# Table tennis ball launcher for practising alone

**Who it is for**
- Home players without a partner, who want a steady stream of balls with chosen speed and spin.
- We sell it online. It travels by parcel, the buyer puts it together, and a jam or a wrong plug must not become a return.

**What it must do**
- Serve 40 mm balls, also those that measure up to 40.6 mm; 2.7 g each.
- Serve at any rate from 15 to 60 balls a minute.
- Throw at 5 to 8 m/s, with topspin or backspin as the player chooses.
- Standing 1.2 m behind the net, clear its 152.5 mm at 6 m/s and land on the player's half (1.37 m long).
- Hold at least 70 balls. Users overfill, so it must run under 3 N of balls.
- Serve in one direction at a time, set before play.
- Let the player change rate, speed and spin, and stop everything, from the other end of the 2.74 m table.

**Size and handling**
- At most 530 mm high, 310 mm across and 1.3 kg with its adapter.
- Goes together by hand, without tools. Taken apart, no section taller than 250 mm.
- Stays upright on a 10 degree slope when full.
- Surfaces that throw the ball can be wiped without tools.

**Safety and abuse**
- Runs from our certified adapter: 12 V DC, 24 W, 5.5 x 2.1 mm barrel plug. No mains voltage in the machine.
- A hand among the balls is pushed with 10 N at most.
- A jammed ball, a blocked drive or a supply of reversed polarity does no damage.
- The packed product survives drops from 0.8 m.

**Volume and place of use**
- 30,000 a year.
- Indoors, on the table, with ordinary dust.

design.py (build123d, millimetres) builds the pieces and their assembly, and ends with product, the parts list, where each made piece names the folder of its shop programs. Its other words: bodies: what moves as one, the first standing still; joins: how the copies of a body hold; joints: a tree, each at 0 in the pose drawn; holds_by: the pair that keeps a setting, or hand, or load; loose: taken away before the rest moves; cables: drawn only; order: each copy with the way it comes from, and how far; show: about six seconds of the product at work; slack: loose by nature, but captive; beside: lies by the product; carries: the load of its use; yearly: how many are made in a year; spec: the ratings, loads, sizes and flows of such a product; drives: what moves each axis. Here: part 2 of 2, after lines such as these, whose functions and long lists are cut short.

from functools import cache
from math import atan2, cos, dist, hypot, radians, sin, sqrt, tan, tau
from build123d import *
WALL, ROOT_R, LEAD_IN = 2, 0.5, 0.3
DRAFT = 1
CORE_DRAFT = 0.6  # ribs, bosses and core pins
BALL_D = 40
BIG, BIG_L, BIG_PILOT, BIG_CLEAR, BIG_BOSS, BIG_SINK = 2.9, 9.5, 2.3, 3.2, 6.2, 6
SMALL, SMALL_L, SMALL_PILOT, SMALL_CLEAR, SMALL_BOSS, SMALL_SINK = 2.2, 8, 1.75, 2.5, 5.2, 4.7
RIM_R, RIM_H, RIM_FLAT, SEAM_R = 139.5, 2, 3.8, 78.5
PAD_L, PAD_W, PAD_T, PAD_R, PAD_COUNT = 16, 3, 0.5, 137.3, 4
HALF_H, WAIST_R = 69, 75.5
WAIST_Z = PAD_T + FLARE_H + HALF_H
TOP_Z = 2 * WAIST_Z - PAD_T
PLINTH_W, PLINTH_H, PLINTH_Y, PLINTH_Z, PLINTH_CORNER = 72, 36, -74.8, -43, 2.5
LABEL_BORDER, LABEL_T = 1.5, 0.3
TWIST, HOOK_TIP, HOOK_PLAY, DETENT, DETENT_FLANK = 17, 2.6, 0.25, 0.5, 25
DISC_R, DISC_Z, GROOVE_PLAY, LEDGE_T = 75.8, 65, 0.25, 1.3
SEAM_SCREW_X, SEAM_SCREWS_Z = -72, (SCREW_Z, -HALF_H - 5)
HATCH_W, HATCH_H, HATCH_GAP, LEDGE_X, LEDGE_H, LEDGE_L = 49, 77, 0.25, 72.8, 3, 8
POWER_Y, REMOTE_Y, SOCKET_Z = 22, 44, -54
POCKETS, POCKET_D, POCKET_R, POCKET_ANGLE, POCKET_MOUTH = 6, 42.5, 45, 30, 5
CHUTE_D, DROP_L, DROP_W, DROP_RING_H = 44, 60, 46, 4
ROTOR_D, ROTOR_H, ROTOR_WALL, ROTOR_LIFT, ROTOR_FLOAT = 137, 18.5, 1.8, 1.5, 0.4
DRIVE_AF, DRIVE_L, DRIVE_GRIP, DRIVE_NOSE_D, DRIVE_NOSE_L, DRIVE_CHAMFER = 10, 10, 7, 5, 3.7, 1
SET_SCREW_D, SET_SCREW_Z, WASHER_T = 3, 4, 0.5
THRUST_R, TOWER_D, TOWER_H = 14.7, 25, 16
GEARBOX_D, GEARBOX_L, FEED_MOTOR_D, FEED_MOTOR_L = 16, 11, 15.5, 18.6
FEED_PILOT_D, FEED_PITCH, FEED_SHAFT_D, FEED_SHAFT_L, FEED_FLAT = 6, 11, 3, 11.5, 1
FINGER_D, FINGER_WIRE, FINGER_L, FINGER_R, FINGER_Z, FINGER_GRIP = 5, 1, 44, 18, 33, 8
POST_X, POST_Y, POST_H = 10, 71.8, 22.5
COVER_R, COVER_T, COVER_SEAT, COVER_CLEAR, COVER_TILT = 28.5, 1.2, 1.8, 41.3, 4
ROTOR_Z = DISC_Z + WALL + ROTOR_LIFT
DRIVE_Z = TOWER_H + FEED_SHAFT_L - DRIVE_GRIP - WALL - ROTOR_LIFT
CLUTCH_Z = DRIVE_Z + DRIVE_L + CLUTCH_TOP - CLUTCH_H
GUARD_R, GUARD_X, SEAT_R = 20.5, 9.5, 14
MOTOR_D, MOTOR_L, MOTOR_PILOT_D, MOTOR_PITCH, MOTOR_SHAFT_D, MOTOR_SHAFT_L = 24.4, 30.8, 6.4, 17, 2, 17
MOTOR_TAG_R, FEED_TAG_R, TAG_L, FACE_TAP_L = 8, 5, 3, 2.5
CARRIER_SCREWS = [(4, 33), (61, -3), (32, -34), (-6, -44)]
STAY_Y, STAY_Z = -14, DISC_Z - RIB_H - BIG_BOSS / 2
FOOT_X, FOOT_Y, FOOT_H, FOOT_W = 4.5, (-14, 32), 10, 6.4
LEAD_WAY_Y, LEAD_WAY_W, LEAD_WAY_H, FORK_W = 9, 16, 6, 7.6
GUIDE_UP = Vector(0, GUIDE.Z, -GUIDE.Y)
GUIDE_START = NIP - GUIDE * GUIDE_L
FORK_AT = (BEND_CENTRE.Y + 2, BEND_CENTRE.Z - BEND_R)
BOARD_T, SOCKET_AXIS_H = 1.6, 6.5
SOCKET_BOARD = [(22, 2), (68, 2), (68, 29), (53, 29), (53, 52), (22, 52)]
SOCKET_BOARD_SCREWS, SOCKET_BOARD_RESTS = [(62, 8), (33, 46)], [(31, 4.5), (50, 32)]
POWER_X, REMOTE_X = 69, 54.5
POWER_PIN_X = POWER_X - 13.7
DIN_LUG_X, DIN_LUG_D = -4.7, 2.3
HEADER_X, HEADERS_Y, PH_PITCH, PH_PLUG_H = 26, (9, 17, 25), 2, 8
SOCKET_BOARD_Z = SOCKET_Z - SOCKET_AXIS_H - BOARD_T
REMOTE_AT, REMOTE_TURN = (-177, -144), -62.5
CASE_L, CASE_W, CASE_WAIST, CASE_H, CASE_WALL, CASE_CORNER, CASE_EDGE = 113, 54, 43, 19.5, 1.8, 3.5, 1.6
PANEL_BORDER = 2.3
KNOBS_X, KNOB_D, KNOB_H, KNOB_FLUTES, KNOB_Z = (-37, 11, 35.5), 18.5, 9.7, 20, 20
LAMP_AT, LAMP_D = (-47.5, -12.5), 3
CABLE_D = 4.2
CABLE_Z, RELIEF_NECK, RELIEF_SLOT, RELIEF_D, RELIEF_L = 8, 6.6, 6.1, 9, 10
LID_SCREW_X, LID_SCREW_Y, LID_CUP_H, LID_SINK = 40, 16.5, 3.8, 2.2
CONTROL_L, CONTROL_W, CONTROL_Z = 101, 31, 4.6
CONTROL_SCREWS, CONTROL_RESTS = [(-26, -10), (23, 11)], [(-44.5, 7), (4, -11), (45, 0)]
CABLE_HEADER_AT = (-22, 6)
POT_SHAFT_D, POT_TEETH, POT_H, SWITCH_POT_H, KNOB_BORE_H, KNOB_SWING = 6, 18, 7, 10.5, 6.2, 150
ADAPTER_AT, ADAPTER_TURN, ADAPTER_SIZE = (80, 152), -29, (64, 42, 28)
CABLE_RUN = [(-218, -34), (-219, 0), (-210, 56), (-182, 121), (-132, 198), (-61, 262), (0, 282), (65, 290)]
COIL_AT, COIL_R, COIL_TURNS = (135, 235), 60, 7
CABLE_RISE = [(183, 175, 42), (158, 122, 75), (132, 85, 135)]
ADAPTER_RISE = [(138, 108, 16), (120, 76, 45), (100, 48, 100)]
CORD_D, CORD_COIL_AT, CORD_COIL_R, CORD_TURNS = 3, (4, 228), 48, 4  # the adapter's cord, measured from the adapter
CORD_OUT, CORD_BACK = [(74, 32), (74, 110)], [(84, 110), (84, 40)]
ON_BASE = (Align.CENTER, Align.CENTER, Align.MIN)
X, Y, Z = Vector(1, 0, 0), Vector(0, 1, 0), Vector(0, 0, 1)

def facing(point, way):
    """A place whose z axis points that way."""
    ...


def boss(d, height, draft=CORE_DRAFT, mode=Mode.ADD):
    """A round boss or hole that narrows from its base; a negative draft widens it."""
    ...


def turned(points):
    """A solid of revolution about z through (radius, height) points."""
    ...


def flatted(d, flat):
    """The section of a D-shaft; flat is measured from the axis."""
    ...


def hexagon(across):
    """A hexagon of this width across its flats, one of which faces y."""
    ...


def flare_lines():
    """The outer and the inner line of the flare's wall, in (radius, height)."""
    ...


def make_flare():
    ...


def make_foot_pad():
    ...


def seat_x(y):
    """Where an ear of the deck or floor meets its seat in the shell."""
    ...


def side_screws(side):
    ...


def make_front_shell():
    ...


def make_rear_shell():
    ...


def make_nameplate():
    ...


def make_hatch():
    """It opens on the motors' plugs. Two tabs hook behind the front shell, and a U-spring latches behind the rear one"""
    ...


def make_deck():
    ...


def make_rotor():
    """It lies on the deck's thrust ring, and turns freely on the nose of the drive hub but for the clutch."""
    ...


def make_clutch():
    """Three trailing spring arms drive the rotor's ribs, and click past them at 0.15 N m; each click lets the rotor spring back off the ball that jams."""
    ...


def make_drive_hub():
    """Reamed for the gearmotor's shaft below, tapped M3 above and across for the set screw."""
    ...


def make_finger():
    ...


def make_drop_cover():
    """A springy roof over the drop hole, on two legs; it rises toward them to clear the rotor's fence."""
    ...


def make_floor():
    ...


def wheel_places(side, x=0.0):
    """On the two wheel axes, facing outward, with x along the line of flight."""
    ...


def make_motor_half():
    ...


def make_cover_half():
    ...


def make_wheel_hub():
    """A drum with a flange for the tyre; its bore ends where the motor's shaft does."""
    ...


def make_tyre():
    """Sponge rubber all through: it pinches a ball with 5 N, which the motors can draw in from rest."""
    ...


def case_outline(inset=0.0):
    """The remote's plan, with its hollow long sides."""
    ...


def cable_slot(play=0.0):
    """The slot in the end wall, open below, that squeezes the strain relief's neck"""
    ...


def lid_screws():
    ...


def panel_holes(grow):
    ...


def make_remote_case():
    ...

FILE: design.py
def make_remote_lid():
    """It lies flush inside the case"""
    with BuildPart() as lid:
        extrude(case_outline(CASE_WALL + 0.2), amount=CASE_WALL, taper=DRAFT)
        extrude(Pos(1.3, 0, 0) * cable_slot(0.15), amount=CASE_WALL - 0.3, dir=X)
        with Locations((-CASE_L / 2 + 1, 0, 0)):
            Box(2, RELIEF_SLOT, CASE_WALL, align=(Align.MIN, Align.CENTER, Align.MIN))
        with Locations(*lid_screws()):
            boss(SMALL_SINK + 2.6, LID_CUP_H, DRAFT)
            boss(SMALL_SINK, LID_SINK, DRAFT, Mode.SUBTRACT)
            Cylinder(SMALL_CLEAR / 2, LID_CUP_H, align=ON_BASE, mode=Mode.SUBTRACT)
        with Locations(*[(x, y, CASE_WALL) for x, y in CONTROL_RESTS]):
            boss(2.2, CONTROL_Z - CASE_WALL, DRAFT)
    return lid.part


def make_remote_panel():
    with BuildPart() as panel:
        extrude(case_outline(PANEL_BORDER + 0.15), amount=LABEL_T)
        extrude(panel_holes(0.4), amount=LABEL_T, mode=Mode.SUBTRACT)
    return panel.part


def splines(d):
    """The section of a potentiometer's 18-tooth knurled shaft"""
    with BuildSketch() as section:
        Polygon(*[Vector(d / 2 - 0.3 * (k % 2), 0).rotate(Axis.Z, k * 180 / POT_TEETH) for k in range(2 * POT_TEETH)], align=None)
    return section.sketch


def make_knob():
    r, skirt = KNOB_D / 2, KNOB_H - KNOB_D / 2
    with BuildPart() as knob:
        with BuildSketch(Plane.XZ):
            with BuildLine():
                Polyline((r, skirt), (r + 0.05, 0), (r - 1.85, 0), (r - 1.9, skirt))
                CenterArc((0, skirt), r, 0, 90)
                CenterArc((0, skirt), r - 1.9, 0, 90)
                Line((0, KNOB_H), (0, KNOB_H - 1.9))
            make_face()
        revolve(axis=Axis.Z)
        with PolarLocations(r + 0.35, KNOB_FLUTES, start_angle=9):
            boss(2, KNOB_H, -DRAFT, Mode.SUBTRACT)
        boss(POT_SHAFT_D + 2.6, KNOB_H - 1.7, -CORE_DRAFT)
        loft([splines(POT_SHAFT_D + 0.04), Pos(0, 0, KNOB_BORE_H) * splines(POT_SHAFT_D - 0.1)], ruled=True, mode=Mode.SUBTRACT)
        boss(POT_SHAFT_D - 1.4, KNOB_H - 2.2, DRAFT, Mode.SUBTRACT)
        Cone(POT_SHAFT_D / 2 + 0.3, POT_SHAFT_D / 2 - 0.6, 0.9, align=ON_BASE, mode=Mode.SUBTRACT)
    return knob.part


def make_strain_relief():
    """It is moulded onto the cable's jacket, and clamped by its neck between case and lid; z runs outward from the case's end"""
    flange, neck = RELIEF_D / 2, RELIEF_NECK / 2
    with BuildPart() as relief:
        add(turned([(0, -3.7), (flange, -3.7), (flange, -2.1), (neck, -2.05), (neck, -0.05), (flange, 0), (flange, 2), (flange - 0.9, RELIEF_L), (0, RELIEF_L)]))
        for z in range(3, RELIEF_L - 1, 3):
            add(turned([(neck - 0.1, z + 0.05), (flange, z), (flange, z + 1.3), (neck - 0.1, z + 1.25)]), mode=Mode.SUBTRACT)
        with Locations((0, 0, -3.7)):
            Cylinder(CABLE_D / 2, RELIEF_L + 3.7, align=ON_BASE, mode=Mode.SUBTRACT)
    return relief.part


# ---------------------------------------------------------------- Boards


def make_control_board():
    with BuildPart() as board:
        with BuildSketch():
            Rectangle(CONTROL_L, CONTROL_W)
            with Locations(*lid_screws()):
                Circle(SMALL_BOSS / 2 + 0.2, mode=Mode.SUBTRACT)
            with Locations(*CONTROL_SCREWS):
                Circle(SMALL_CLEAR / 2, mode=Mode.SUBTRACT)
            with Locations(*[(x, -0.5) for x in KNOBS_X]), GridLocations(8.8, 0, 2, 1):  # the potentiometers' lugs
                SlotOverall(2.1, 1.8, rotation=90, mode=Mode.SUBTRACT)
        extrude(amount=BOARD_T)
    return board.part


def make_socket_board():
    with BuildPart() as board:
        with BuildSketch() as outline:
            Polygon(*SOCKET_BOARD, align=None)
            fillet(outline.vertices(), 1)
            with Locations(*SOCKET_BOARD_SCREWS):
                Circle(SMALL_CLEAR / 2, mode=Mode.SUBTRACT)
            with Locations((POWER_PIN_X, POWER_Y)), Locations((0, 0), (6, 0), (3, 4.7)):  # the power socket's pins
                Circle(0.8, mode=Mode.SUBTRACT)
            with Locations((REMOTE_X + DIN_LUG_X, REMOTE_Y)):  # the shield lug of the mini-DIN socket
                Circle(DIN_LUG_D / 2, mode=Mode.SUBTRACT)
        extrude(amount=BOARD_T)
    return board.part


# ---------------------------------------------------------------- Bought parts


def motor_can(steps, pilot_d, shaft_d, shaft_in, pitch, thread, tag_r):
    """A motor's case below its front face at z = 0; steps are (diameter, length)."""
    with BuildPart() as can:
        z = 0
        for d, length in steps:
            z -= length
            with Locations((0, 0, z)):
                Cylinder(d / 2, length, align=ON_BASE)
        chamfer(can.faces().sort_by(Axis.Z)[0].edges() + can.faces().sort_by(Axis.Z)[-1].edges(), 0.4)
        Cylinder(pilot_d / 2, 1.8, align=ON_BASE)
        with Locations((0, 0, 1.8)):
            Hole(shaft_d / 2 + 0.02, 1.8 + shaft_in)
        with GridLocations(pitch, 0, 2, 1):
            Hole(thread / 2, FACE_TAP_L)
        with Locations((0, 0, z - TAG_L)), GridLocations(2 * tag_r, 0, 2, 1):
            Box(0.5, 2, TAG_L, align=ON_BASE)
    return can.part


def make_wheel_motor():
    # 370 frame: two M3 on 17 mm that take 2 mm of screw, 6.4 mm pilot; the shaft's end lies open in the rear bearing
    return motor_can([(MOTOR_D, MOTOR_L)], MOTOR_PILOT_D, MOTOR_SHAFT_D, MOTOR_L, MOTOR_PITCH, 3, MOTOR_TAG_R)


def make_wheel_shaft():
    with BuildPart() as shaft:
        with Locations((0, 0, -MOTOR_L)):
            Cylinder(MOTOR_SHAFT_D / 2, MOTOR_L + MOTOR_SHAFT_L, align=ON_BASE)
        chamfer(shaft.faces().sort_by(Axis.Z)[-1].edges(), 0.3)
    return shaft.part


def make_feed_motor():
    # 16 mm spur gearbox: two M2 on 11 mm, 6 mm bush
    return motor_can([(GEARBOX_D, GEARBOX_L), (FEED_MOTOR_D, FEED_MOTOR_L)], FEED_PILOT_D, FEED_SHAFT_D, GEARBOX_L - 2, FEED_PITCH, 2, FEED_TAG_R)


def make_feed_shaft():
    d = FEED_SHAFT_D - 0.03
    with BuildPart() as shaft:
        with Locations((0, 0, 2 - GEARBOX_L)):
            Cylinder(d / 2, GEARBOX_L - 2 + FEED_SHAFT_L - 8, align=ON_BASE)
        extrude(Plane.XY.offset(FEED_SHAFT_L) * flatted(d, FEED_FLAT), amount=-8)
    return shaft.part


def make_capacitor(span):
    """A disc capacitor whose leads reach from one motor tag to the other."""
    with BuildPart() as capacitor:
        Cylinder(2.5, 2)
        fillet(capacitor.edges().filter_by(GeomType.CIRCLE), 0.8)
        Cylinder(0.3, span - 0.5, rotation=(0, 90, 0))
    return capacitor.part


def make_pot(height):
    with BuildPart() as pot:
        Box(10, 11.4, height, align=ON_BASE)
        with Locations((0, 0, height)):
            Cylinder(POT_SHAFT_D / 2 + 1, 0.8, align=ON_BASE)
            with Locations((0, 0, 0.8)):
                Hole(POT_SHAFT_D / 2 + 0.03, height - 0.2)
    return pot.part


def make_pot_shaft():
    """20 mm high, with a slotted end that springs in the knob."""
    shoulder = KNOB_Z - CONTROL_Z - BOARD_T
    with BuildPart() as shaft:
        with Locations((0, 0, 1)):
            Cylinder(POT_SHAFT_D / 2, shoulder - 1, align=ON_BASE)
        extrude(Plane.XY.offset(shoulder) * splines(POT_SHAFT_D), amount=KNOB_BORE_H)
        with Locations((0, 0, shoulder)):
            Box(POT_SHAFT_D, 0.8, KNOB_BORE_H, align=ON_BASE, mode=Mode.SUBTRACT)
    return shaft.part


def make_lamp():
    with BuildPart() as lamp:
        Cylinder(2, 9, align=ON_BASE)
        Cylinder(LAMP_D / 2, CASE_H - CONTROL_Z - BOARD_T + 0.2, align=ON_BASE)
        fillet(lamp.faces().sort_by(Axis.Z)[-1].edges(), 1.3)
    return lamp.part


def make_header(pins):
    # JST PH, top entry, 2 mm pitch; the slot in its wall keys the plug
    with BuildPart() as header:
        Box(4.5, PH_PITCH * pins + 1.9, 6, align=ON_BASE)
        with Locations((0, 0, 1.5)):
            Box(3.5, PH_PITCH * pins + 0.9, 4.5, align=ON_BASE, mode=Mode.SUBTRACT)
            with Locations((2, 0, 0)):
                Box(1, 1.2, 4.5, align=ON_BASE, mode=Mode.SUBTRACT)
    return header.part


def make_header_plug(pins):
    with BuildPart() as plug:
        with Locations((0, 0, 1.5)):
            Box(3.54, PH_PITCH * pins + 0.9, PH_PLUG_H - 1.5, align=ON_BASE)
            with Locations((1.9, 0, 0)):
                Box(0.6, 1, 4.5, align=ON_BASE)
        with Locations((0, 0, PH_PLUG_H - 1)):
            Box(4.5, PH_PITCH * pins + 1.8, 1, align=ON_BASE)
    return plug.part


def make_power_socket():
    # 5.5 x 2.1 mm barrel socket; its mouth is at x = 0
    with BuildPart() as socket:
        Box(14.4, 9, 11, align=(Align.MAX, Align.CENTER, Align.MIN))
        with Locations(facing((0, 0, SOCKET_AXIS_H), -X)):
            Cylinder(2.75, 9.5, align=ON_BASE, mode=Mode.SUBTRACT)
            with Locations((0, 0, 1.5)):
                Cylinder(1.05, 8, align=ON_BASE)
    return socket.part


def make_power_plug():
    # 5.5 x 2.1 mm angled barrel plug
    with BuildPart() as plug:
        with Locations(facing((0, 0, 0), -X)):
            Cylinder(2.75, 9.5, align=ON_BASE)
            Cylinder(1.05, 9.5, align=ON_BASE, mode=Mode.SUBTRACT)
        with Locations(Plane.YZ):
            Cylinder(5, 23, align=ON_BASE)
        fillet(plug.faces().sort_by(Axis.X)[-1].edges(), 2)
        with Locations(facing((17, 0, 0), -Z)):
            Cone(3.8, 2.6, 18, align=ON_BASE)
    return plug.part


def make_remote_socket():
    # Mini-DIN 6, 9.5 mm shell; its mouth is at x = 0
    with BuildPart() as socket:
        Box(13, 14, 13, align=(Align.MAX, Align.CENTER, Align.MIN))
        with BuildSketch(Plane.YZ):
            with Locations((0, SOCKET_AXIS_H)):
                Circle(4.75)
                Circle(4.1, mode=Mode.SUBTRACT)
        extrude(amount=-7, mode=Mode.SUBTRACT)
    return socket.part


def make_remote_plug():
    with BuildPart() as plug:
        with BuildSketch(Plane.YZ):
            Circle(4.75)
            Circle(4.1, mode=Mode.SUBTRACT)
        extrude(amount=-7)
        with Locations(Plane.YZ):
            add(turned([(0, 0), (5.2, 0), (5.5, 0.5), (5.5, 27), (4, 30), (3, 40), (0, 40)]))
    return plug.part


def make_adapter():
    with BuildPart() as adapter:
        Box(*ADAPTER_SIZE, align=ON_BASE)
        fillet(adapter.edges(), 3)
        with Locations((-ADAPTER_SIZE[0] / 4, 0, ADAPTER_SIZE[2])), GridLocations(0, 12.7, 1, 2):  # NEMA 1-15 blades
            Box(6.35, 1.5, 16, align=ON_BASE)
        with Locations(facing((ADAPTER_SIZE[0] / 2, 0, ADAPTER_SIZE[2] / 2), X)):
            Cone(4, 2.8, 12, align=ON_BASE)
    return adapter.part


def make_screw(d, length, head_d, head_h, tip=0.0):
    """A pan-head screw with a cross recess; a thread-forming one has a tip."""
    end = [(0.2, -length), (d / 2, tip - length)] if tip else [(0.4 * d, -length), (d / 2, 0.12 * d - length)]
    with BuildPart() as screw:
        add(turned([(0, -length), *end, (d / 2, 0), (head_d / 2, 0), (head_d / 2, 0.55 * head_h), (0.32 * head_d, head_h), (0, head_h)]))
        with BuildSketch(Plane.XY.offset(head_h)):
            Rectangle(0.5 * head_d, 0.12 * head_d)
            Rectangle(0.12 * head_d, 0.5 * head_d)
        extrude(amount=-0.5 * head_h, mode=Mode.SUBTRACT)
    return screw.part


def make_set_screw():
    with BuildPart() as screw:
        add(turned([(0, -4), (1.15, -4), (1.5, -3.65), (1.5, 0), (0, 0)]))
        extrude(hexagon(1.5), amount=-1.5, mode=Mode.SUBTRACT)
    return screw.part


def make_washer():
    return turned([(1.6, 0), (3.5, 0), (3.5, WASHER_T), (1.6, WASHER_T)])


def make_ball():
    with BuildPart() as ball:
        Sphere(BALL_D / 2)
        Sphere(BALL_D / 2 - 0.4, mode=Mode.SUBTRACT)
    return ball.part


# ---------------------------------------------------------------- Places

MIDDLE = Pos(0, 0, WAIST_Z)
DECK = MIDDLE * Pos(0, 0, DISC_Z)
FLOOR = MIDDLE * Pos(0, 0, -DISC_Z - WALL)
ROTOR = MIDDLE * Pos(0, 0, ROTOR_Z)
DRIVE = ROTOR * Pos(0, 0, DRIVE_Z)
FEED = DECK * Pos(0, 0, TOWER_H)
COVER = DECK * Pos(0, POCKET_R, WALL + POST_H)
WHEELS = [MIDDLE * place for place in wheel_places(1)]
MOTORS = [place * Pos(0, 0, -GUARD_X - WALL) for place in WHEELS]
SOCKETS = MIDDLE * Pos(0, 0, SOCKET_BOARD_Z + BOARD_T)
HEADERS = [SOCKETS * Pos(HEADER_X, y) for y in HEADERS_Y]
POWER_PLUG = MIDDLE * Pos(POWER_X, POWER_Y, SOCKET_Z)
REMOTE_PLUG = MIDDLE * Pos(REMOTE_X, REMOTE_Y, SOCKET_Z)
REMOTE = Pos(*REMOTE_AT) * Rot(0, 0, REMOTE_TURN)
CONTROLS = REMOTE * Pos(0, 0, CONTROL_Z + BOARD_T)
POTS = [CONTROLS * Pos(x, 0) for x in KNOBS_X]
CABLE_HEADER = CONTROLS * Pos(*CABLE_HEADER_AT)
RELIEF = REMOTE * facing((-CASE_L / 2, 0, CABLE_Z), -X)
ADAPTER = Pos(*ADAPTER_AT) * Rot(0, 0, ADAPTER_TURN)
SERVE = MIDDLE * Pos(GUIDE_START - GUIDE_UP * (CHUTE_D - BALL_D) / 2)
POCKET_BALL = ROTOR * Pos(Vector(POCKET_R, 0, BALL_D / 2 - ROTOR_LIFT).rotate(Axis.Z, -POCKET_ANGLE))
FLARING_Z = 384  # below this the hopper is too steep to carry a ball

# The heap leaves the stirring finger's circle free
HEAP = [
    (31.2, -52.6, 365.4), (-45.2, -45.2, 366), (-41.7, 50.8, 367.7), (-66.3, -11, 373.5), (19.8, 66.6, 381.8),
    (-66.2, 26.4, 387.9), (9.1, -72.1, 392.5), (-18.3, 70.6, 393.4), (72.4, -13, 395.4),
    (-30.5, -67.2, 396.1), (55.3, -49.4, 397.2), (67.9, 30.6, 398.1), (-64, -40, 401.1), (1.6, -0.8, 408.7), (-52.8, 57.7, 408.9), (47.6, 62.8, 410.5),
    (-39.5, -9.8, 410.5), (-26.2, 27.9, 411.1), (-79, -3.4, 411.3), (11.4, 41.5, 412), (11.1, 81, 418.5), (1.6, -43, 419.1), (38.3, -74.5, 423.4),
    (45, 10.4, 424), (84.8, 8.2, 427), (-6.3, -85, 427.1), (38.2, -28.9, 427.1), (-78.6, 33.3, 427.3), (77.5, -36.5, 428), (-36.8, -46.4, 429.7),
    (-29.1, 81.6, 430.5), (75.2, 46.4, 434.3), (-74.5, -53.3, 441.4), (-15.5, -14.9, 442.1), (35.6, 43.9, 443.7), (-57, 4, 443.9), (-43.5, 41.6, 444.5),
    (-42.2, -83.1, 444.7), (-92.3, -17.8, 446.3), (38.8, 86, 447), (-4, 46.1, 448.8), (14.3, 10.6, 449.8), (67.5, -68.3, 450.2), (20.4, -54, 452.8),
    (-0.2, 97.6, 453.1), (22, -95.3, 453.6), (-61.3, 76.2, 453.7), (-99, 19.5, 459), (62.9, 17.5, 459.2), (60, -23.7, 461.6), (95.8, -4.9, 463.2),
    (-50.6, -30.2, 463.6), (73, 73.6, 463.6), (98.5, 34.9, 465), (95.5, -44.8, 466.5), (-22.7, 15.7, 466.8), (-10, -75.6, 467.2), (-72.5, -80.5, 470.7),
    (-92, 57.1, 470.7), (-25.3, 71.9, 470.7), (-98.9, -47.3, 472.5), (9, -21.5, 473.1), (-63.5, 27, 475.9), (-114.4, -11.1, 479.6), (41.9, -73.3, 480.5),
    (31.4, 29.4, 480.7), (86, -79.5, 483.9), (-21.3, -43.1, 487.6), (67.9, 43.4, 489.3), (119.1, -23, 490.3), (-58.4, 63.5, 491.5), (-45.2, -4, 493.3),
    (79.7, -20.5, 496.3), (103.5, 13, 498.1), (16, -50.1, 500.2),
]

if __name__ == "__main__":
    flare, pad, hub, tyre, knob, ball = make_flare(), make_foot_pad(), make_wheel_hub(), make_tyre(), make_knob(), make_ball()
    wheel_motor, wheel_shaft, wheel_capacitor = make_wheel_motor(), make_wheel_shaft(), make_capacitor(2 * MOTOR_TAG_R)
    pot, pot_shaft, header, header_plug = make_pot(POT_H), make_pot_shaft(), make_header(2), make_header_plug(2)
    big, small = make_screw(BIG, BIG_L, 5.5, 2.4, 2.3), make_screw(SMALL, SMALL_L, 4.2, 1.8, 1.75)
    m3, m2 = make_screw(3, 4, 5.6, 2.4), make_screw(2, 4, 4, 1.6)
    assembly = Compound(children=[
        Pos(0, 0, PAD_T) * flare,  # Flare-1
        Pos(0, 0, TOP_Z) * Rot(0, 180, 0) * flare,  # Flare-2
        *[place * pad for place in PolarLocations(PAD_R, PAD_COUNT)],  # Foot pad
        MIDDLE * make_front_shell(),  # Front shell-1
        MIDDLE * make_rear_shell(),  # Rear shell-1
        MIDDLE * make_hatch(),  # Hatch-1
        MIDDLE * Pos(0, PLINTH_Y + LABEL_T, PLINTH_Z) * Rot(90, 0, 0) * make_nameplate(),  # Nameplate-1
        *[MIDDLE * facing((seat_x(y) + WALL, y, z), X) * big for side in (-1, 1) for y, z in side_screws(side)],  # Side screw
        *[MIDDLE * facing((SEAM_SCREW_X, WALL, z), Y) * small for z in SEAM_SCREWS_Z],  # Seam screw
        DECK * make_deck(),  # Deck-1
        FEED * make_feed_motor(),  # Feed gearmotor-1
        FEED * Rot(0, 0, 90) * make_feed_shaft(),  # Feed shaft-1
        FEED * Pos(0, 0, -GEARBOX_L - FEED_MOTOR_L - TAG_L / 2) * make_capacitor(2 * FEED_TAG_R),  # Feed capacitor-1
        *[FEED * Pos(way * FEED_PITCH / 2, 0, WALL) * m2 for way in (-1, 1)],  # Gearmotor screw
        DRIVE * make_drive_hub(),  # Drive hub-1
        DRIVE * facing((0, DRIVE_AF / 2, SET_SCREW_Z), Y) * make_set_screw(),  # Set screw-1
        ROTOR * Pos(0, 0, CLUTCH_Z) * make_clutch(),  # Slip clutch-1
        ROTOR * make_rotor(),  # Feed rotor-1
        DRIVE * Pos(0, 0, DRIVE_L + DRIVE_NOSE_L) * make_washer(),  # Rotor washer-1
        DRIVE * Pos(0, 0, DRIVE_L + DRIVE_NOSE_L + WASHER_T) * make_screw(3, 5, 5.6, 2.4),  # Rotor screw-1
        ROTOR * Pos(FINGER_R, 0, FINGER_Z) * make_finger(),  # Stirring finger-1
        COVER * make_drop_cover(),  # Drop cover-1
        *[COVER * Pos(x, POST_Y - POCKET_R, COVER_SEAT) * small for x in (-POST_X, POST_X)],  # Cover screw
        MIDDLE * make_motor_half(),  # Carrier motor half-1
        MIDDLE * make_cover_half(),  # Carrier cover half-1

        *[MIDDLE * facing((WALL, y, z), X) * big for y, z in CARRIER_SCREWS],  # Carrier screw
        MIDDLE * facing((WALL, STAY_Y, STAY_Z), X) * big,  # Deck screw-1
        *[place * wheel_motor for place in MOTORS],  # Wheel motor
        *[place * wheel_shaft for place in MOTORS],  # Wheel shaft
        *[place * Pos(0, 0, 1 - MOTOR_L - TAG_L) * wheel_capacitor for place in MOTORS],  # Wheel capacitor
        *[place * Pos(way * MOTOR_PITCH / 2, 0, WALL) * m3 for place in MOTORS for way in (-1, 1)],  # Motor screw
        *[place * hub for place in WHEELS],  # Wheel hub
        *[place * tyre for place in WHEELS],  # Tyre
        FLOOR * make_floor(),  # Floor-1
        *[FLOOR * facing((x, y, 0), -Z) * big for x in (-FOOT_X, FOOT_X) for y in FOOT_Y],  # Floor screw
        SOCKETS * Pos(0, 0, -BOARD_T) * make_socket_board(),  # Socket board-1
        *[SOCKETS * Pos(x, y) * small for x, y in SOCKET_BOARD_SCREWS],  # Socket board screw
        SOCKETS * Pos(POWER_X, POWER_Y) * make_power_socket(),  # Power socket-1
        SOCKETS * Pos(REMOTE_X, REMOTE_Y) * make_remote_socket(),  # Remote socket-1
        *[place * header for place in HEADERS],  # Motor header
        *[place * header_plug for place in HEADERS],  # Motor plug
        POWER_PLUG * make_power_plug(),  # Power plug-1
        REMOTE_PLUG * make_remote_plug(),  # Remote plug-1
        ADAPTER * make_adapter(),  # Mains adapter-1
        REMOTE * make_remote_case(),  # Remote case-1
        REMOTE * make_remote_lid(),  # Remote lid-1
        REMOTE * Pos(0, 0, CASE_H - LABEL_T) * make_remote_panel(),  # Remote panel-1
        *[REMOTE * facing((x, y, LID_SINK), -Z) * small for x, y in lid_screws()],  # Lid screw
        CONTROLS * Pos(0, 0, -BOARD_T) * make_control_board(),  # Control board-1
        *[REMOTE * facing((x, y, CONTROL_Z), -Z) * small for x, y in CONTROL_SCREWS],  # Control board screw
        POTS[0] * make_pot(SWITCH_POT_H),  # Switch potentiometer-1
        POTS[0] * pot_shaft,  # Switch potentiometer shaft-1
        *[place * pot for place in POTS[1:]],  # Potentiometer
        *[place * pot_shaft for place in POTS[1:]],  # Potentiometer shaft
        *[REMOTE * Pos(x, 0, KNOB_Z) * knob for x in KNOBS_X],  # Knob
        CONTROLS * Pos(*LAMP_AT) * make_lamp(),  # Lamp-1
        CABLE_HEADER * make_header(6),  # Cable header-1
        CABLE_HEADER * make_header_plug(6),  # Cable plug-1
        RELIEF * make_strain_relief(),  # Strain relief-1
        SERVE * ball,  # Served ball-1
        POCKET_BALL * ball,  # Pocket ball-1
        *[Pos(centre) * ball for centre in HEAP],  # Ball
    ])


def point(place, x=0, y=0, z=0):
    return [round(v, 2) for v in (place * Pos(x, y, z)).position]


def way(place, x=0, y=0, z=0):
    return [round(v, 4) for v in (place * Pos(x, y, z)).position - place.position]


def cable(d, colour, *through):
    """Each of through is a point, or a point and the way that the cable runs there."""
    return {"d": d, "finish": f"{colour} plastic", "through": [["frame", *([list(v) for v in p] if len(p) == 2 else [list(p)])] for p in through]}


def motor_lead(place, length, tag_x, header, pin, run):
    """One core from a motor's tag along run, and down into its plug."""
    plug = point(HEADERS[header], 0, (pin - 0.5) * PH_PITCH, PH_PLUG_H)
    tag = (point(place, tag_x, 0, -length - TAG_L), way(place, z=-1))
    return cable(1.2, ("red", "black")[pin], tag, *run, (plug, -Z))


def under_carrier(header, pin):
    """The run of a wheel motor's core through the lead way, where it lies before the carrier is screwed down."""
    lane, low = LEAD_WAY_Y + 2.2 * (2 * header + pin - 1.5), WAIST_Z - DISC_Z + 2
    x, y, z = point(HEADERS[header], 0, (pin - 0.5) * PH_PITCH, PH_PLUG_H)
    return [((-12, lane, low), X), ((6, lane, low), X), ((14, (lane + y) / 2, low + 9), Z), ((x - 6, y, z + 6), X)]


def motor_leads():
    """Twin leads; the upper wheel's lies in the fork on the motor half, the feed's in that on the cover half, above and in front of its plug."""
    leads, feed_l = [], GEARBOX_L + FEED_MOTOR_L
    for pin, side in enumerate((1, -1)):
        left, right = (Vector(x * (CHUTE_D / 2 + 5), FORK_AT[0] - 0.7 * side, WAIST_Z + FORK_AT[1]) for x in (-1, 1))
        upper, lower = (Vector(point(motor, side * MOTOR_TAG_R, 0, -MOTOR_L - TAG_L)) + (-6, 6, -2 * side) for motor in MOTORS)
        feed = Vector(point(FEED, side * FEED_TAG_R, 0, -feed_l - TAG_L)) + (5, 1.4 * pin, -4.2)
        lower_run = [(lower, Y), ((-42 - 2 * side, 2 * pin - 2, WAIST_Z - 54), (0.6, 0.5, -0.6)), *under_carrier(0, pin)]
        upper_run = [(upper, Y), (left + (-13, -2, 22), (0.6, 0.3, -0.7)), (left, -Z), ((left.X + 1, 8 + 2 * pin, WAIST_Z - 48), -Z), *under_carrier(1, pin)]
        feed_run = [(feed, X), (right + Z * 24, -Z), (right, -Z), (right + (0, 10, -28), (0, 0.7, -0.7))]
        leads.append(motor_lead(MOTORS[1], MOTOR_L, side * MOTOR_TAG_R, 0, pin, lower_run))
        leads.append(motor_lead(MOTORS[0], MOTOR_L, side * MOTOR_TAG_R, 1, pin, upper_run))
        leads.append(motor_lead(FEED, feed_l, side * FEED_TAG_R, 2, pin, feed_run))
    return leads


def remote_cable():
    """3.6 m reach the far end of the table; the slack lies coiled behind the base"""
    low = CABLE_D / 2 + 0.2
    quarters = [Pos(*COIL_AT, low + k * (CABLE_D + 0.1) / 4) * Rot(0, 0, 90 - 90 * k) for k in range(4 * COIL_TURNS + 2)]
    return cable(
        CABLE_D, "black",
        *[(point(RELIEF, z=z), way(RELIEF, z=1)) for z in (-3, RELIEF_L + 2)],
        ((*CABLE_RUN[0], low), (-0.15, 1, 0)), *[(x, y, low) for x, y in CABLE_RUN[1:]],
        *[(point(place, COIL_R), way(place, y=-1)) for place in quarters],
        *CABLE_RISE, (point(REMOTE_PLUG, 58, 18, -6), (0, -1, 0.5)), (point(REMOTE_PLUG, 40), -X),
    )


def adapter_cable():
    """1.8 m reach a wall outlet from the table's top; the slack lies coiled behind the base"""
    low = CORD_D / 2 + 0.2
    start = point(ADAPTER, ADAPTER_SIZE[0] / 2 + 12, 0, ADAPTER_SIZE[2] / 2)
    quarters = [ADAPTER * Pos(*CORD_COIL_AT, low + k * (CORD_D + 0.1) / 4) * Rot(0, 0, 90 * k) for k in range(4 * CORD_TURNS)]
    return cable(
        CORD_D, "black", (start, way(ADAPTER, 1)),
        *[(point(ADAPTER, x, y, low), way(ADAPTER, y=1)) for x, y in CORD_OUT],
        *[(point(place, CORD_COIL_R), way(place, y=1)) for place in quarters],
        *[(point(ADAPTER, x, y, low), way(ADAPTER, y=-1)) for x, y in CORD_BACK],
        (ADAPTER_RISE[0], (-0.5, -0.8, 0.5)), *ADAPTER_RISE[1:], (point(POWER_PLUG, 17, 0, -18), Z),
    )


def remote_cores():
    """The cable's six cores, from the strain relief round the first potentiometer to their plug."""
    cores = []
    for pin, colour in enumerate(("red", "black", "orange", "white", "yellow", "blue")):
        y, z, lane = 1.2 * (pin % 2 - 0.5), CABLE_Z + 1.1 * (pin // 2 - 1), 7.2 + 1.2 * (pin % 2)
        top = Vector(CABLE_HEADER_AT[0], CABLE_HEADER_AT[1] + (pin - 2.5) * PH_PITCH, CONTROL_Z + BOARD_T + PH_PLUG_H)
        run = [(-CASE_L / 2 + 2, y, z), (KNOBS_X[0] - 4, lane, z + 3), (KNOBS_X[0] + 4, lane, z + 5), top + (-3.1, 0, 3)]
        cores.append(cable(0.9, colour, *[(point(REMOTE, *spot), way(REMOTE, 1)) for spot in run], (point(REMOTE, *top), -Z)))
    return cores


def heap_rests():
    """Balls that lie in a nest of lower balls and hopper wall."""
    inner, reach, joins = flare_lines()[1], 0.2, []
    wall = (inner, Edge.make_line(inner @ 0, (RIM_R - RIM_FLAT, 0)))
    for k, (x, y, z) in enumerate(HEAP):
        under = {f"Ball-{j + 1}": atan2(b[1] - y, b[0] - x) for j, b in enumerate(HEAP) if b[2] < z - 5.9 and dist(b, (x, y, z)) < BALL_D + reach}
        if z > FLARING_Z and min(edge.distance_to((hypot(x, y), TOP_Z - z)) for edge in wall) < BALL_D / 2 + reach:
            under["Flare-2"] = atan2(y, x)
        bearings = sorted(under.values())
        if len(bearings) > 2 and all((b - a) % tau < 0.49 * tau for a, b in zip(bearings, bearings[1:] + bearings[:1])):
            joins += [[f"Ball-{k + 1}", other, "rests"] for other in under]
    return joins


def copies(piece, count):
    return [f"{piece}-{k + 1}" for k in range(count)]


def put(names, source=None, travel=40, **more):
    step = {"put": [names] if isinstance(names, str) else names, **more}
    return step if source is None else {**step, "from": list(source), "travel": travel}


def made(folder, material, finish="#26262a plastic", **more):
    return {"folder": folder, "material": material, "finish": finish, **more}


def bought(name, finish, grams, material="plastic", **more):
    return {"bought": name, "finish": finish, "grams": grams, "material": material, **more}


def face_threads(d, pitch, spacing):
    return [{"male": False, "d": d, "pitch": pitch, "from": [x, 0, 0], "to": [x, 0, -FACE_TAP_L]} for x in (-spacing / 2, spacing / 2)]


BALLS = copies("Ball", len(HEAP))
KNOB_JOINTS = [
    ("frequency", "Switch potentiometer-1", "Switch potentiometer shaft-1"),
    ("topspin", "Potentiometer-1", "Potentiometer shaft-1"),
    ("backspin", "Potentiometer-2", "Potentiometer shaft-2"),
]
GEARMOTOR = "DC gear motor 16 mm, 12 V, 600:1, steel gears, 18 rpm free, 16 rpm at 0.09 N m, 3 mm D-shaft"
MOTOR = "DC motor 370, 12 V, 5700 rpm free, 13 mN m at 0.7 A, 1.1 A stalled, knurled 2 mm shaft"
POT = "potentiometer 9 mm, 10k linear, 300 degrees, slotted 6 mm shaft with 18 teeth"
SWITCH_POT = "potentiometer 9 mm, 10k linear, 300 degrees, with 3 A on/off switch, slotted 6 mm shaft with 18 teeth"
BIG_SCREW, SMALL_SCREW = {"bought": f"TAPPING {BIG}x{BIG_L}"}, {"bought": f"TAPPING {SMALL}x{SMALL_L}"}
BALL = bought("table tennis ball 40 mm", "#ffa63c plastic", 2.7, prop=True)

product = {
    "name": "Table tennis ball launcher",
    "yearly": 30000,
    "pieces": {
        "Flare": made("flare", "ABS"),
        "Foot pad": made("foot_pad", "rubber", "black rubber"),
        "Front shell": made("front_shell", "ABS"),
        "Rear shell": made("rear_shell", "ABS"),
        "Hatch": made("hatch", "ABS"),
        "Nameplate": made("nameplate", "PC"),
        "Deck": made("deck", "ABS"),
        "Feed rotor": made("feed_rotor", "ABS"),
        "Drive hub": made("drive_hub", "brass C360", "brass"),
        "Slip clutch": made("slip_clutch", "acetal (POM)", "white plastic"),
        "Stirring finger": made("stirring_finger", "spring steel", "steel"),
        "Drop cover": made("drop_cover", "PP"),
        "Carrier motor half": made("carrier_motor_half", "ABS"),
        "Carrier cover half": made("carrier_cover_half", "ABS"),
        "Wheel hub": made("wheel_hub", "PA6", "white plastic"),
        "Tyre": made("tyre", "foam", "#3a5570 rubber"),  # closed-cell sponge rubber with a moulded skin
        "Floor": made("floor", "ABS"),
        "Socket board": made("socket_board", "FR4", "green"),
        "Remote case": made("remote_case", "ABS"),
        "Remote lid": made("remote_lid", "ABS"),
        "Remote panel": made("remote_panel", "PC"),
        "Control board": made("control_board", "FR4", "green"),
        "Knob": made("knob", "ABS"),
        "Strain relief": made("strain_relief", "TPE"),
        "Feed gearmotor": bought(GEARMOTOR, "zinc steel", 20, "steel", threads=face_threads(2, 0.4, FEED_PITCH)),
        "Feed shaft": bought(GEARMOTOR, "steel", 1, "steel"),
        "Wheel motor": bought(MOTOR, "zinc steel", 50, "steel", threads=face_threads(3, 0.5, MOTOR_PITCH)),
        "Wheel shaft": bought(MOTOR, "steel", 1.1, "steel"),
        "Feed capacitor": bought("ceramic disc capacitor 100 nF 50 V", "#c8873a plastic", 0.2, "ceramic"),
        "Wheel capacitor": bought("ceramic disc capacitor 100 nF 50 V, long leads", "#c8873a plastic", 0.2, "ceramic"),
        "Power socket": bought("DC barrel socket 5.5 x 2.1, 5 A, board mount", "black plastic", 1.5),
        "Power plug": bought("angled DC barrel plug 5.5 x 2.1, 5 A", "black plastic", 4),
        "Remote socket": bought("mini-DIN socket, 6 pins, 2 A at 12 V, board mount", "black plastic", 3),
        "Remote plug": bought("mini-DIN plug, 6 pins, 2 A at 12 V", "black plastic", 6),
        "Mains adapter": bought("plug-in power adapter, double insulated, 12 V DC 2 A", "black plastic", 85),
        "Motor header": bought("JST PH header, 2 pins, 2 A", "white plastic", 0.2),
        "Motor plug": bought("JST PH plug, 2 pins, 2 A", "white plastic", 0.1),
        "Cable header": bought("JST PH header, 6 pins, 2 A", "white plastic", 0.5),
        "Cable plug": bought("JST PH plug, 6 pins, 2 A", "white plastic", 0.3),
        "Switch potentiometer": bought(SWITCH_POT, "green plastic", 4),
        "Switch potentiometer shaft": bought(SWITCH_POT, "aluminium", 1.5, "aluminium"),
        "Potentiometer": bought(POT, "green plastic", 3),
        "Potentiometer shaft": bought(POT, "aluminium", 1.5, "aluminium"),
        "Lamp": bought("indicator LED, 3 mm, 2 V 5 mA, on a 9 mm spacer", "clear", 0.3),
        **dict.fromkeys(("Side screw", "Carrier screw", "Floor screw", "Deck screw"), BIG_SCREW),
        **dict.fromkeys(("Seam screw", "Cover screw", "Socket board screw", "Control board screw", "Lid screw"), SMALL_SCREW),
        # The machine screws shake, and come with a locking patch that their names leave out
        "Motor screw": {"bought": "ISO7045 M3x4"},
        "Rotor screw": {"bought": "ISO7045 M3x5"},
        "Gearmotor screw": {"bought": "ISO7045 M2x4"},
        "Set screw": {"bought": "ISO4026 M3x4"},
        "Rotor washer": {"bought": "ISO7089 M3"},
        "Ball": BALL,
        "Pocket ball": BALL,
        "Served ball": BALL,
    },
    "bodies": {
        "frame": ["Flare-1"],
        "rotor": ["Feed rotor-1", "Feed shaft-1", "Drive hub-1", "Set screw-1", "Slip clutch-1", "Rotor washer-1", "Rotor screw-1", "Stirring finger-1"],
        "upper wheel": ["Wheel shaft-1", "Wheel hub-1", "Tyre-1"],
        "lower wheel": ["Wheel shaft-2", "Wheel hub-2", "Tyre-2"],
        **{f"{name} knob": [f"Knob-{k + 1}", shaft] for k, (name, _, shaft) in enumerate(KNOB_JOINTS)},
        "served ball": ["Served ball-1"],
        "pocket ball": ["Pocket ball-1"],
    },
    "joins": [
        *heap_rests(),
        *[[pad, "Flare-1", "glue"] for pad in copies("Foot pad", PAD_COUNT)],
        # Each flare is a bayonet: its three lugs turn under the hooks of the shells, and snap past their detents
        *[[flare, shell, "snap"] for flare in copies("Flare", 2) for shell in ("Front shell-1", "Rear shell-1")],
        ["Hatch-1", "Rear shell-1", "snap"],
        ["Nameplate-1", "Front shell-1", "glue"],
        ["Stirring finger-1", "Feed rotor-1", "glue"],
        ["Feed capacitor-1", "Feed gearmotor-1", "solder"],
        *[[f"Wheel hub-{k}", f"Wheel shaft-{k}", "press"] for k in (1, 2)],
        *[[f"Tyre-{k}", f"Wheel hub-{k}", "glue"] for k in (1, 2)],
        *[[f"Wheel capacitor-{k}", f"Wheel motor-{k}", "solder"] for k in (1, 2)],
        *[[part, "Socket board-1", "solder"] for part in ("Power socket-1", "Remote socket-1", *copies("Motor header", 3))],
        # All plugs are held by their contact springs, and pull out by hand
        *[[f"Motor plug-{k}", f"Motor header-{k}", "press"] for k in (1, 2, 3)],
        ["Power plug-1", "Power socket-1", "press"],
        ["Remote plug-1", "Remote socket-1", "press"],
        *[[part, "Control board-1", "solder"] for part in ("Switch potentiometer-1", "Potentiometer-1", "Potentiometer-2", "Lamp-1", "Cable header-1")],
        ["Cable plug-1", "Cable header-1", "press"],
        ["Remote panel-1", "Remote case-1", "glue"],
        *[[f"Knob-{k + 1}", shaft, "press"] for k, (_, _, shaft) in enumerate(KNOB_JOINTS)],
    ],
    "joints": [
        {"name": "feed", "type": "hinge", "on": "frame", "moves": "rotor", "at": point(ROTOR), "axis": [0, 0, -1]},  # it drags the hopper against its stops
        {"name": "upper wheel", "type": "hinge", "on": "frame", "moves": "upper wheel", "at": point(WHEELS[0]), "axis": [-1, 0, 0]},
        {"name": "lower wheel", "type": "hinge", "on": "frame", "moves": "lower wheel", "at": point(WHEELS[1]), "axis": [1, 0, 0]},
        *[
            {"name": name, "type": "hinge", "on": "frame", "moves": f"{name} knob", "at": point(place), "axis": [0, 0, -1],
             "range": [-KNOB_SWING, KNOB_SWING], "holds_by": [pot, shaft]}
            for place, (name, pot, shaft) in zip(POTS, KNOB_JOINTS)
        ],
        {"name": "serve", "type": "slide", "on": "frame", "moves": "served ball", "at": point(SERVE), "axis": [0, -1, 0], "range": [0, 330], "loose": True},
        {"name": "pocket ball", "type": "ball", "on": "rotor", "moves": "pocket ball", "at": point(POCKET_BALL), "axis": [0, 0, 1], "slack": True},
    ],
    # Wheels: 1100 to 4900 rpm on 36 mm = 2.1 to 9.2 m/s at the rim; their peak is that of 0.7 A.
    "drives": [
        {"joint": "feed", "by": ["Feed gearmotor-1", "Feed shaft-1"], "rated": 0.09, "peak": 0.15, "speed": 72},
        {"joint": "upper wheel", "by": ["Wheel motor-1", "Wheel shaft-1"], "rated": 0.003, "peak": 0.013, "speed": 29400},
        {"joint": "lower wheel", "by": ["Wheel motor-2", "Wheel shaft-2"], "rated": 0.003, "peak": 0.013, "speed": 29400},
    ],
    # Supply: adapter 12 V 2 A -> barrel plug -> socket board (1.5 A resettable fuse, polarity diode) -> remote cable, core 1; ground is core 2.
    # Stop: the frequency knob's 3 A switch makes the switched 12 V rail (core 3), which feeds all three motors and the control circuit.
    # The cores are 26 AWG; with diode and fuse they leave 11.5 V on that rail in play, and hold the starting current under 1.7 A.
    # Feed gearmotor, 0.04 A running, 0.08 A with the clutch slipping: rail -> header J5, twin lead -> core 4 -> governor Q1 in the remote.
    # Upper wheel motor, 0.03 A idle, 0.07 A in play, 0.8 A stalled: rail -> header J4, twin lead -> core 5 -> governor Q2.
    # Lower wheel motor, the same through J3, core 6 and Q3; J3's poles are swapped, so that it turns the other way.
    # The governors pass plain DC and hold each motor's back EMF. Their common return Q4 opens, and stays open, when a wheel stalls for 0.8 s.
    # A thermistor beside Q2 and one beside Q3 open it too, when a wheel drags at a slow setting and heats them to between 75 and 90 C.
    # There are no brakes, encoders or other sensors.
    "cables": [
        remote_cable(),
        adapter_cable(),
        *motor_leads(),
        *remote_cores(),
    ],
    "order": [
        *[{"group": f"wheel {k}", "steps": [put(f"Wheel hub-{k}"), put(f"Tyre-{k}", -X)]} for k in (1, 2)],
        {"group": "sockets", "steps": [put("Socket board-1"), put(["Power socket-1", "Remote socket-1", *copies("Motor header", 3)], Z)]},
        {"group": "carrier", "steps": [
            put("Carrier motor half-1"),
            *[put([f"Wheel motor-{k}", f"Wheel shaft-{k}"], -X) for k in (1, 2)],
            put(copies("Motor screw", 4), X),
            # The wheels are pressed on against a pin under the shaft's rear end, which the capacitor doesn't cover yet
            *[put(f"@wheel {k}", X) for k in (1, 2)],
            put(copies("Wheel capacitor", 2), -X),
            put("Carrier cover half-1", X),
            put(copies("Carrier screw", 4), X),
        ]},
        {"group": "feeder", "steps": [
            put("Deck-1"),
            put(["Feed gearmotor-1", "Feed shaft-1"], -Z),
            put("Feed capacitor-1", -Z),
            put(copies("Gearmotor screw", 2), Z),
            put("Drive hub-1", Z),
            put("Set screw-1", Y, 10),
            put("Slip clutch-1", Z),
            put("Feed rotor-1", Z),
            put("Rotor washer-1", Z),
            put("Rotor screw-1", Z),
            put("Stirring finger-1", Z),
            put("Drop cover-1", Z),
            put(copies("Cover screw", 2), Z),
        ]},
        {"group": "middle section", "steps": [
            put("Floor-1"),
            put("@sockets", Z),
            put(copies("Socket board screw", 2), Z),
            put("@carrier", Z),
            put(copies("Floor screw", 4), -Z),
            put(copies("Motor plug", 2), Z, 10),
            put("@feeder", Z, 50),
            put("Deck screw-1", X, 80),
            put("Motor plug-3", Z, 10),
            put("Rear shell-1", Y, 100),
            put("Front shell-1", -Y, 100),
            put(copies("Side screw", 4), X, 60),
            put(copies("Seam screw", 2), Y, 60),
            put("Hatch-1", (0.9, 0.44, 0), 30, turn={"at": point(MIDDLE, WAIST_R - 3.5, -HATCH_W / 2), "axis": [0, 0, -1], "angle": 22}),
            put("Nameplate-1", -Y, 10),
        ]},
        {"group": "controls", "steps": [
            put("Control board-1"),
            *[put([pot, shaft], Z) for _, pot, shaft in KNOB_JOINTS],
            put(["Lamp-1", "Cable header-1"], Z),
            put("Cable plug-1", Z, 10),
        ]},
        {"group": "remote", "steps": [
            put("Remote case-1"),
            put("Remote panel-1", Z, 10),
            put("@controls", -Z),
            put(copies("Control board screw", 2), -Z),
            put("Strain relief-1", -Z),
            put("Remote lid-1", -Z),
            put(copies("Lid screw", 4), -Z),
            put(copies("Knob", 3), Z),
        ]},
        {"group": "base", "steps": [put("Flare-1"), put(copies("Foot pad", PAD_COUNT), -Z, 10)]},
        put("@base"),
        put("@middle section", Z, 30, turn={"at": point(MIDDLE), "axis": [0, 0, 1], "angle": TWIST}),
        put("Flare-2", Z, 100, turn={"at": point(MIDDLE), "axis": [0, 0, 1], "angle": TWIST}),
        put("@remote", Z),
        put("Mains adapter-1", Z),
        put(["Remote plug-1", "Power plug-1"], X),
        put("Served ball-1", -Y, 110),
        put("Pocket ball-1", Z, 200),
        *[put(ball, Z, 200) for ball in BALLS],
    ],
    "show": [
        {"move": {"topspin": 100, "backspin": -60, "frequency": 80}, "seconds": 1},
        {"move": {"feed": 192, "upper wheel": 4320, "lower wheel": 2160}, "seconds": 4, "steady": True},
        {"move": {"feed": 240, "upper wheel": 5400, "lower wheel": 2700, "serve": 330}, "seconds": 1, "steady": True},
    ],
    "beside": ["Remote case-1", "Mains adapter-1"],
    "carries": [{"on": ["Feed rotor-1"], "newtons": 3}],
    "spec": {"size": [None, None, 476], "grams": 1130, "volts": 12, "watts": 24},  # watts: the adapter's rating; running takes about 3
}
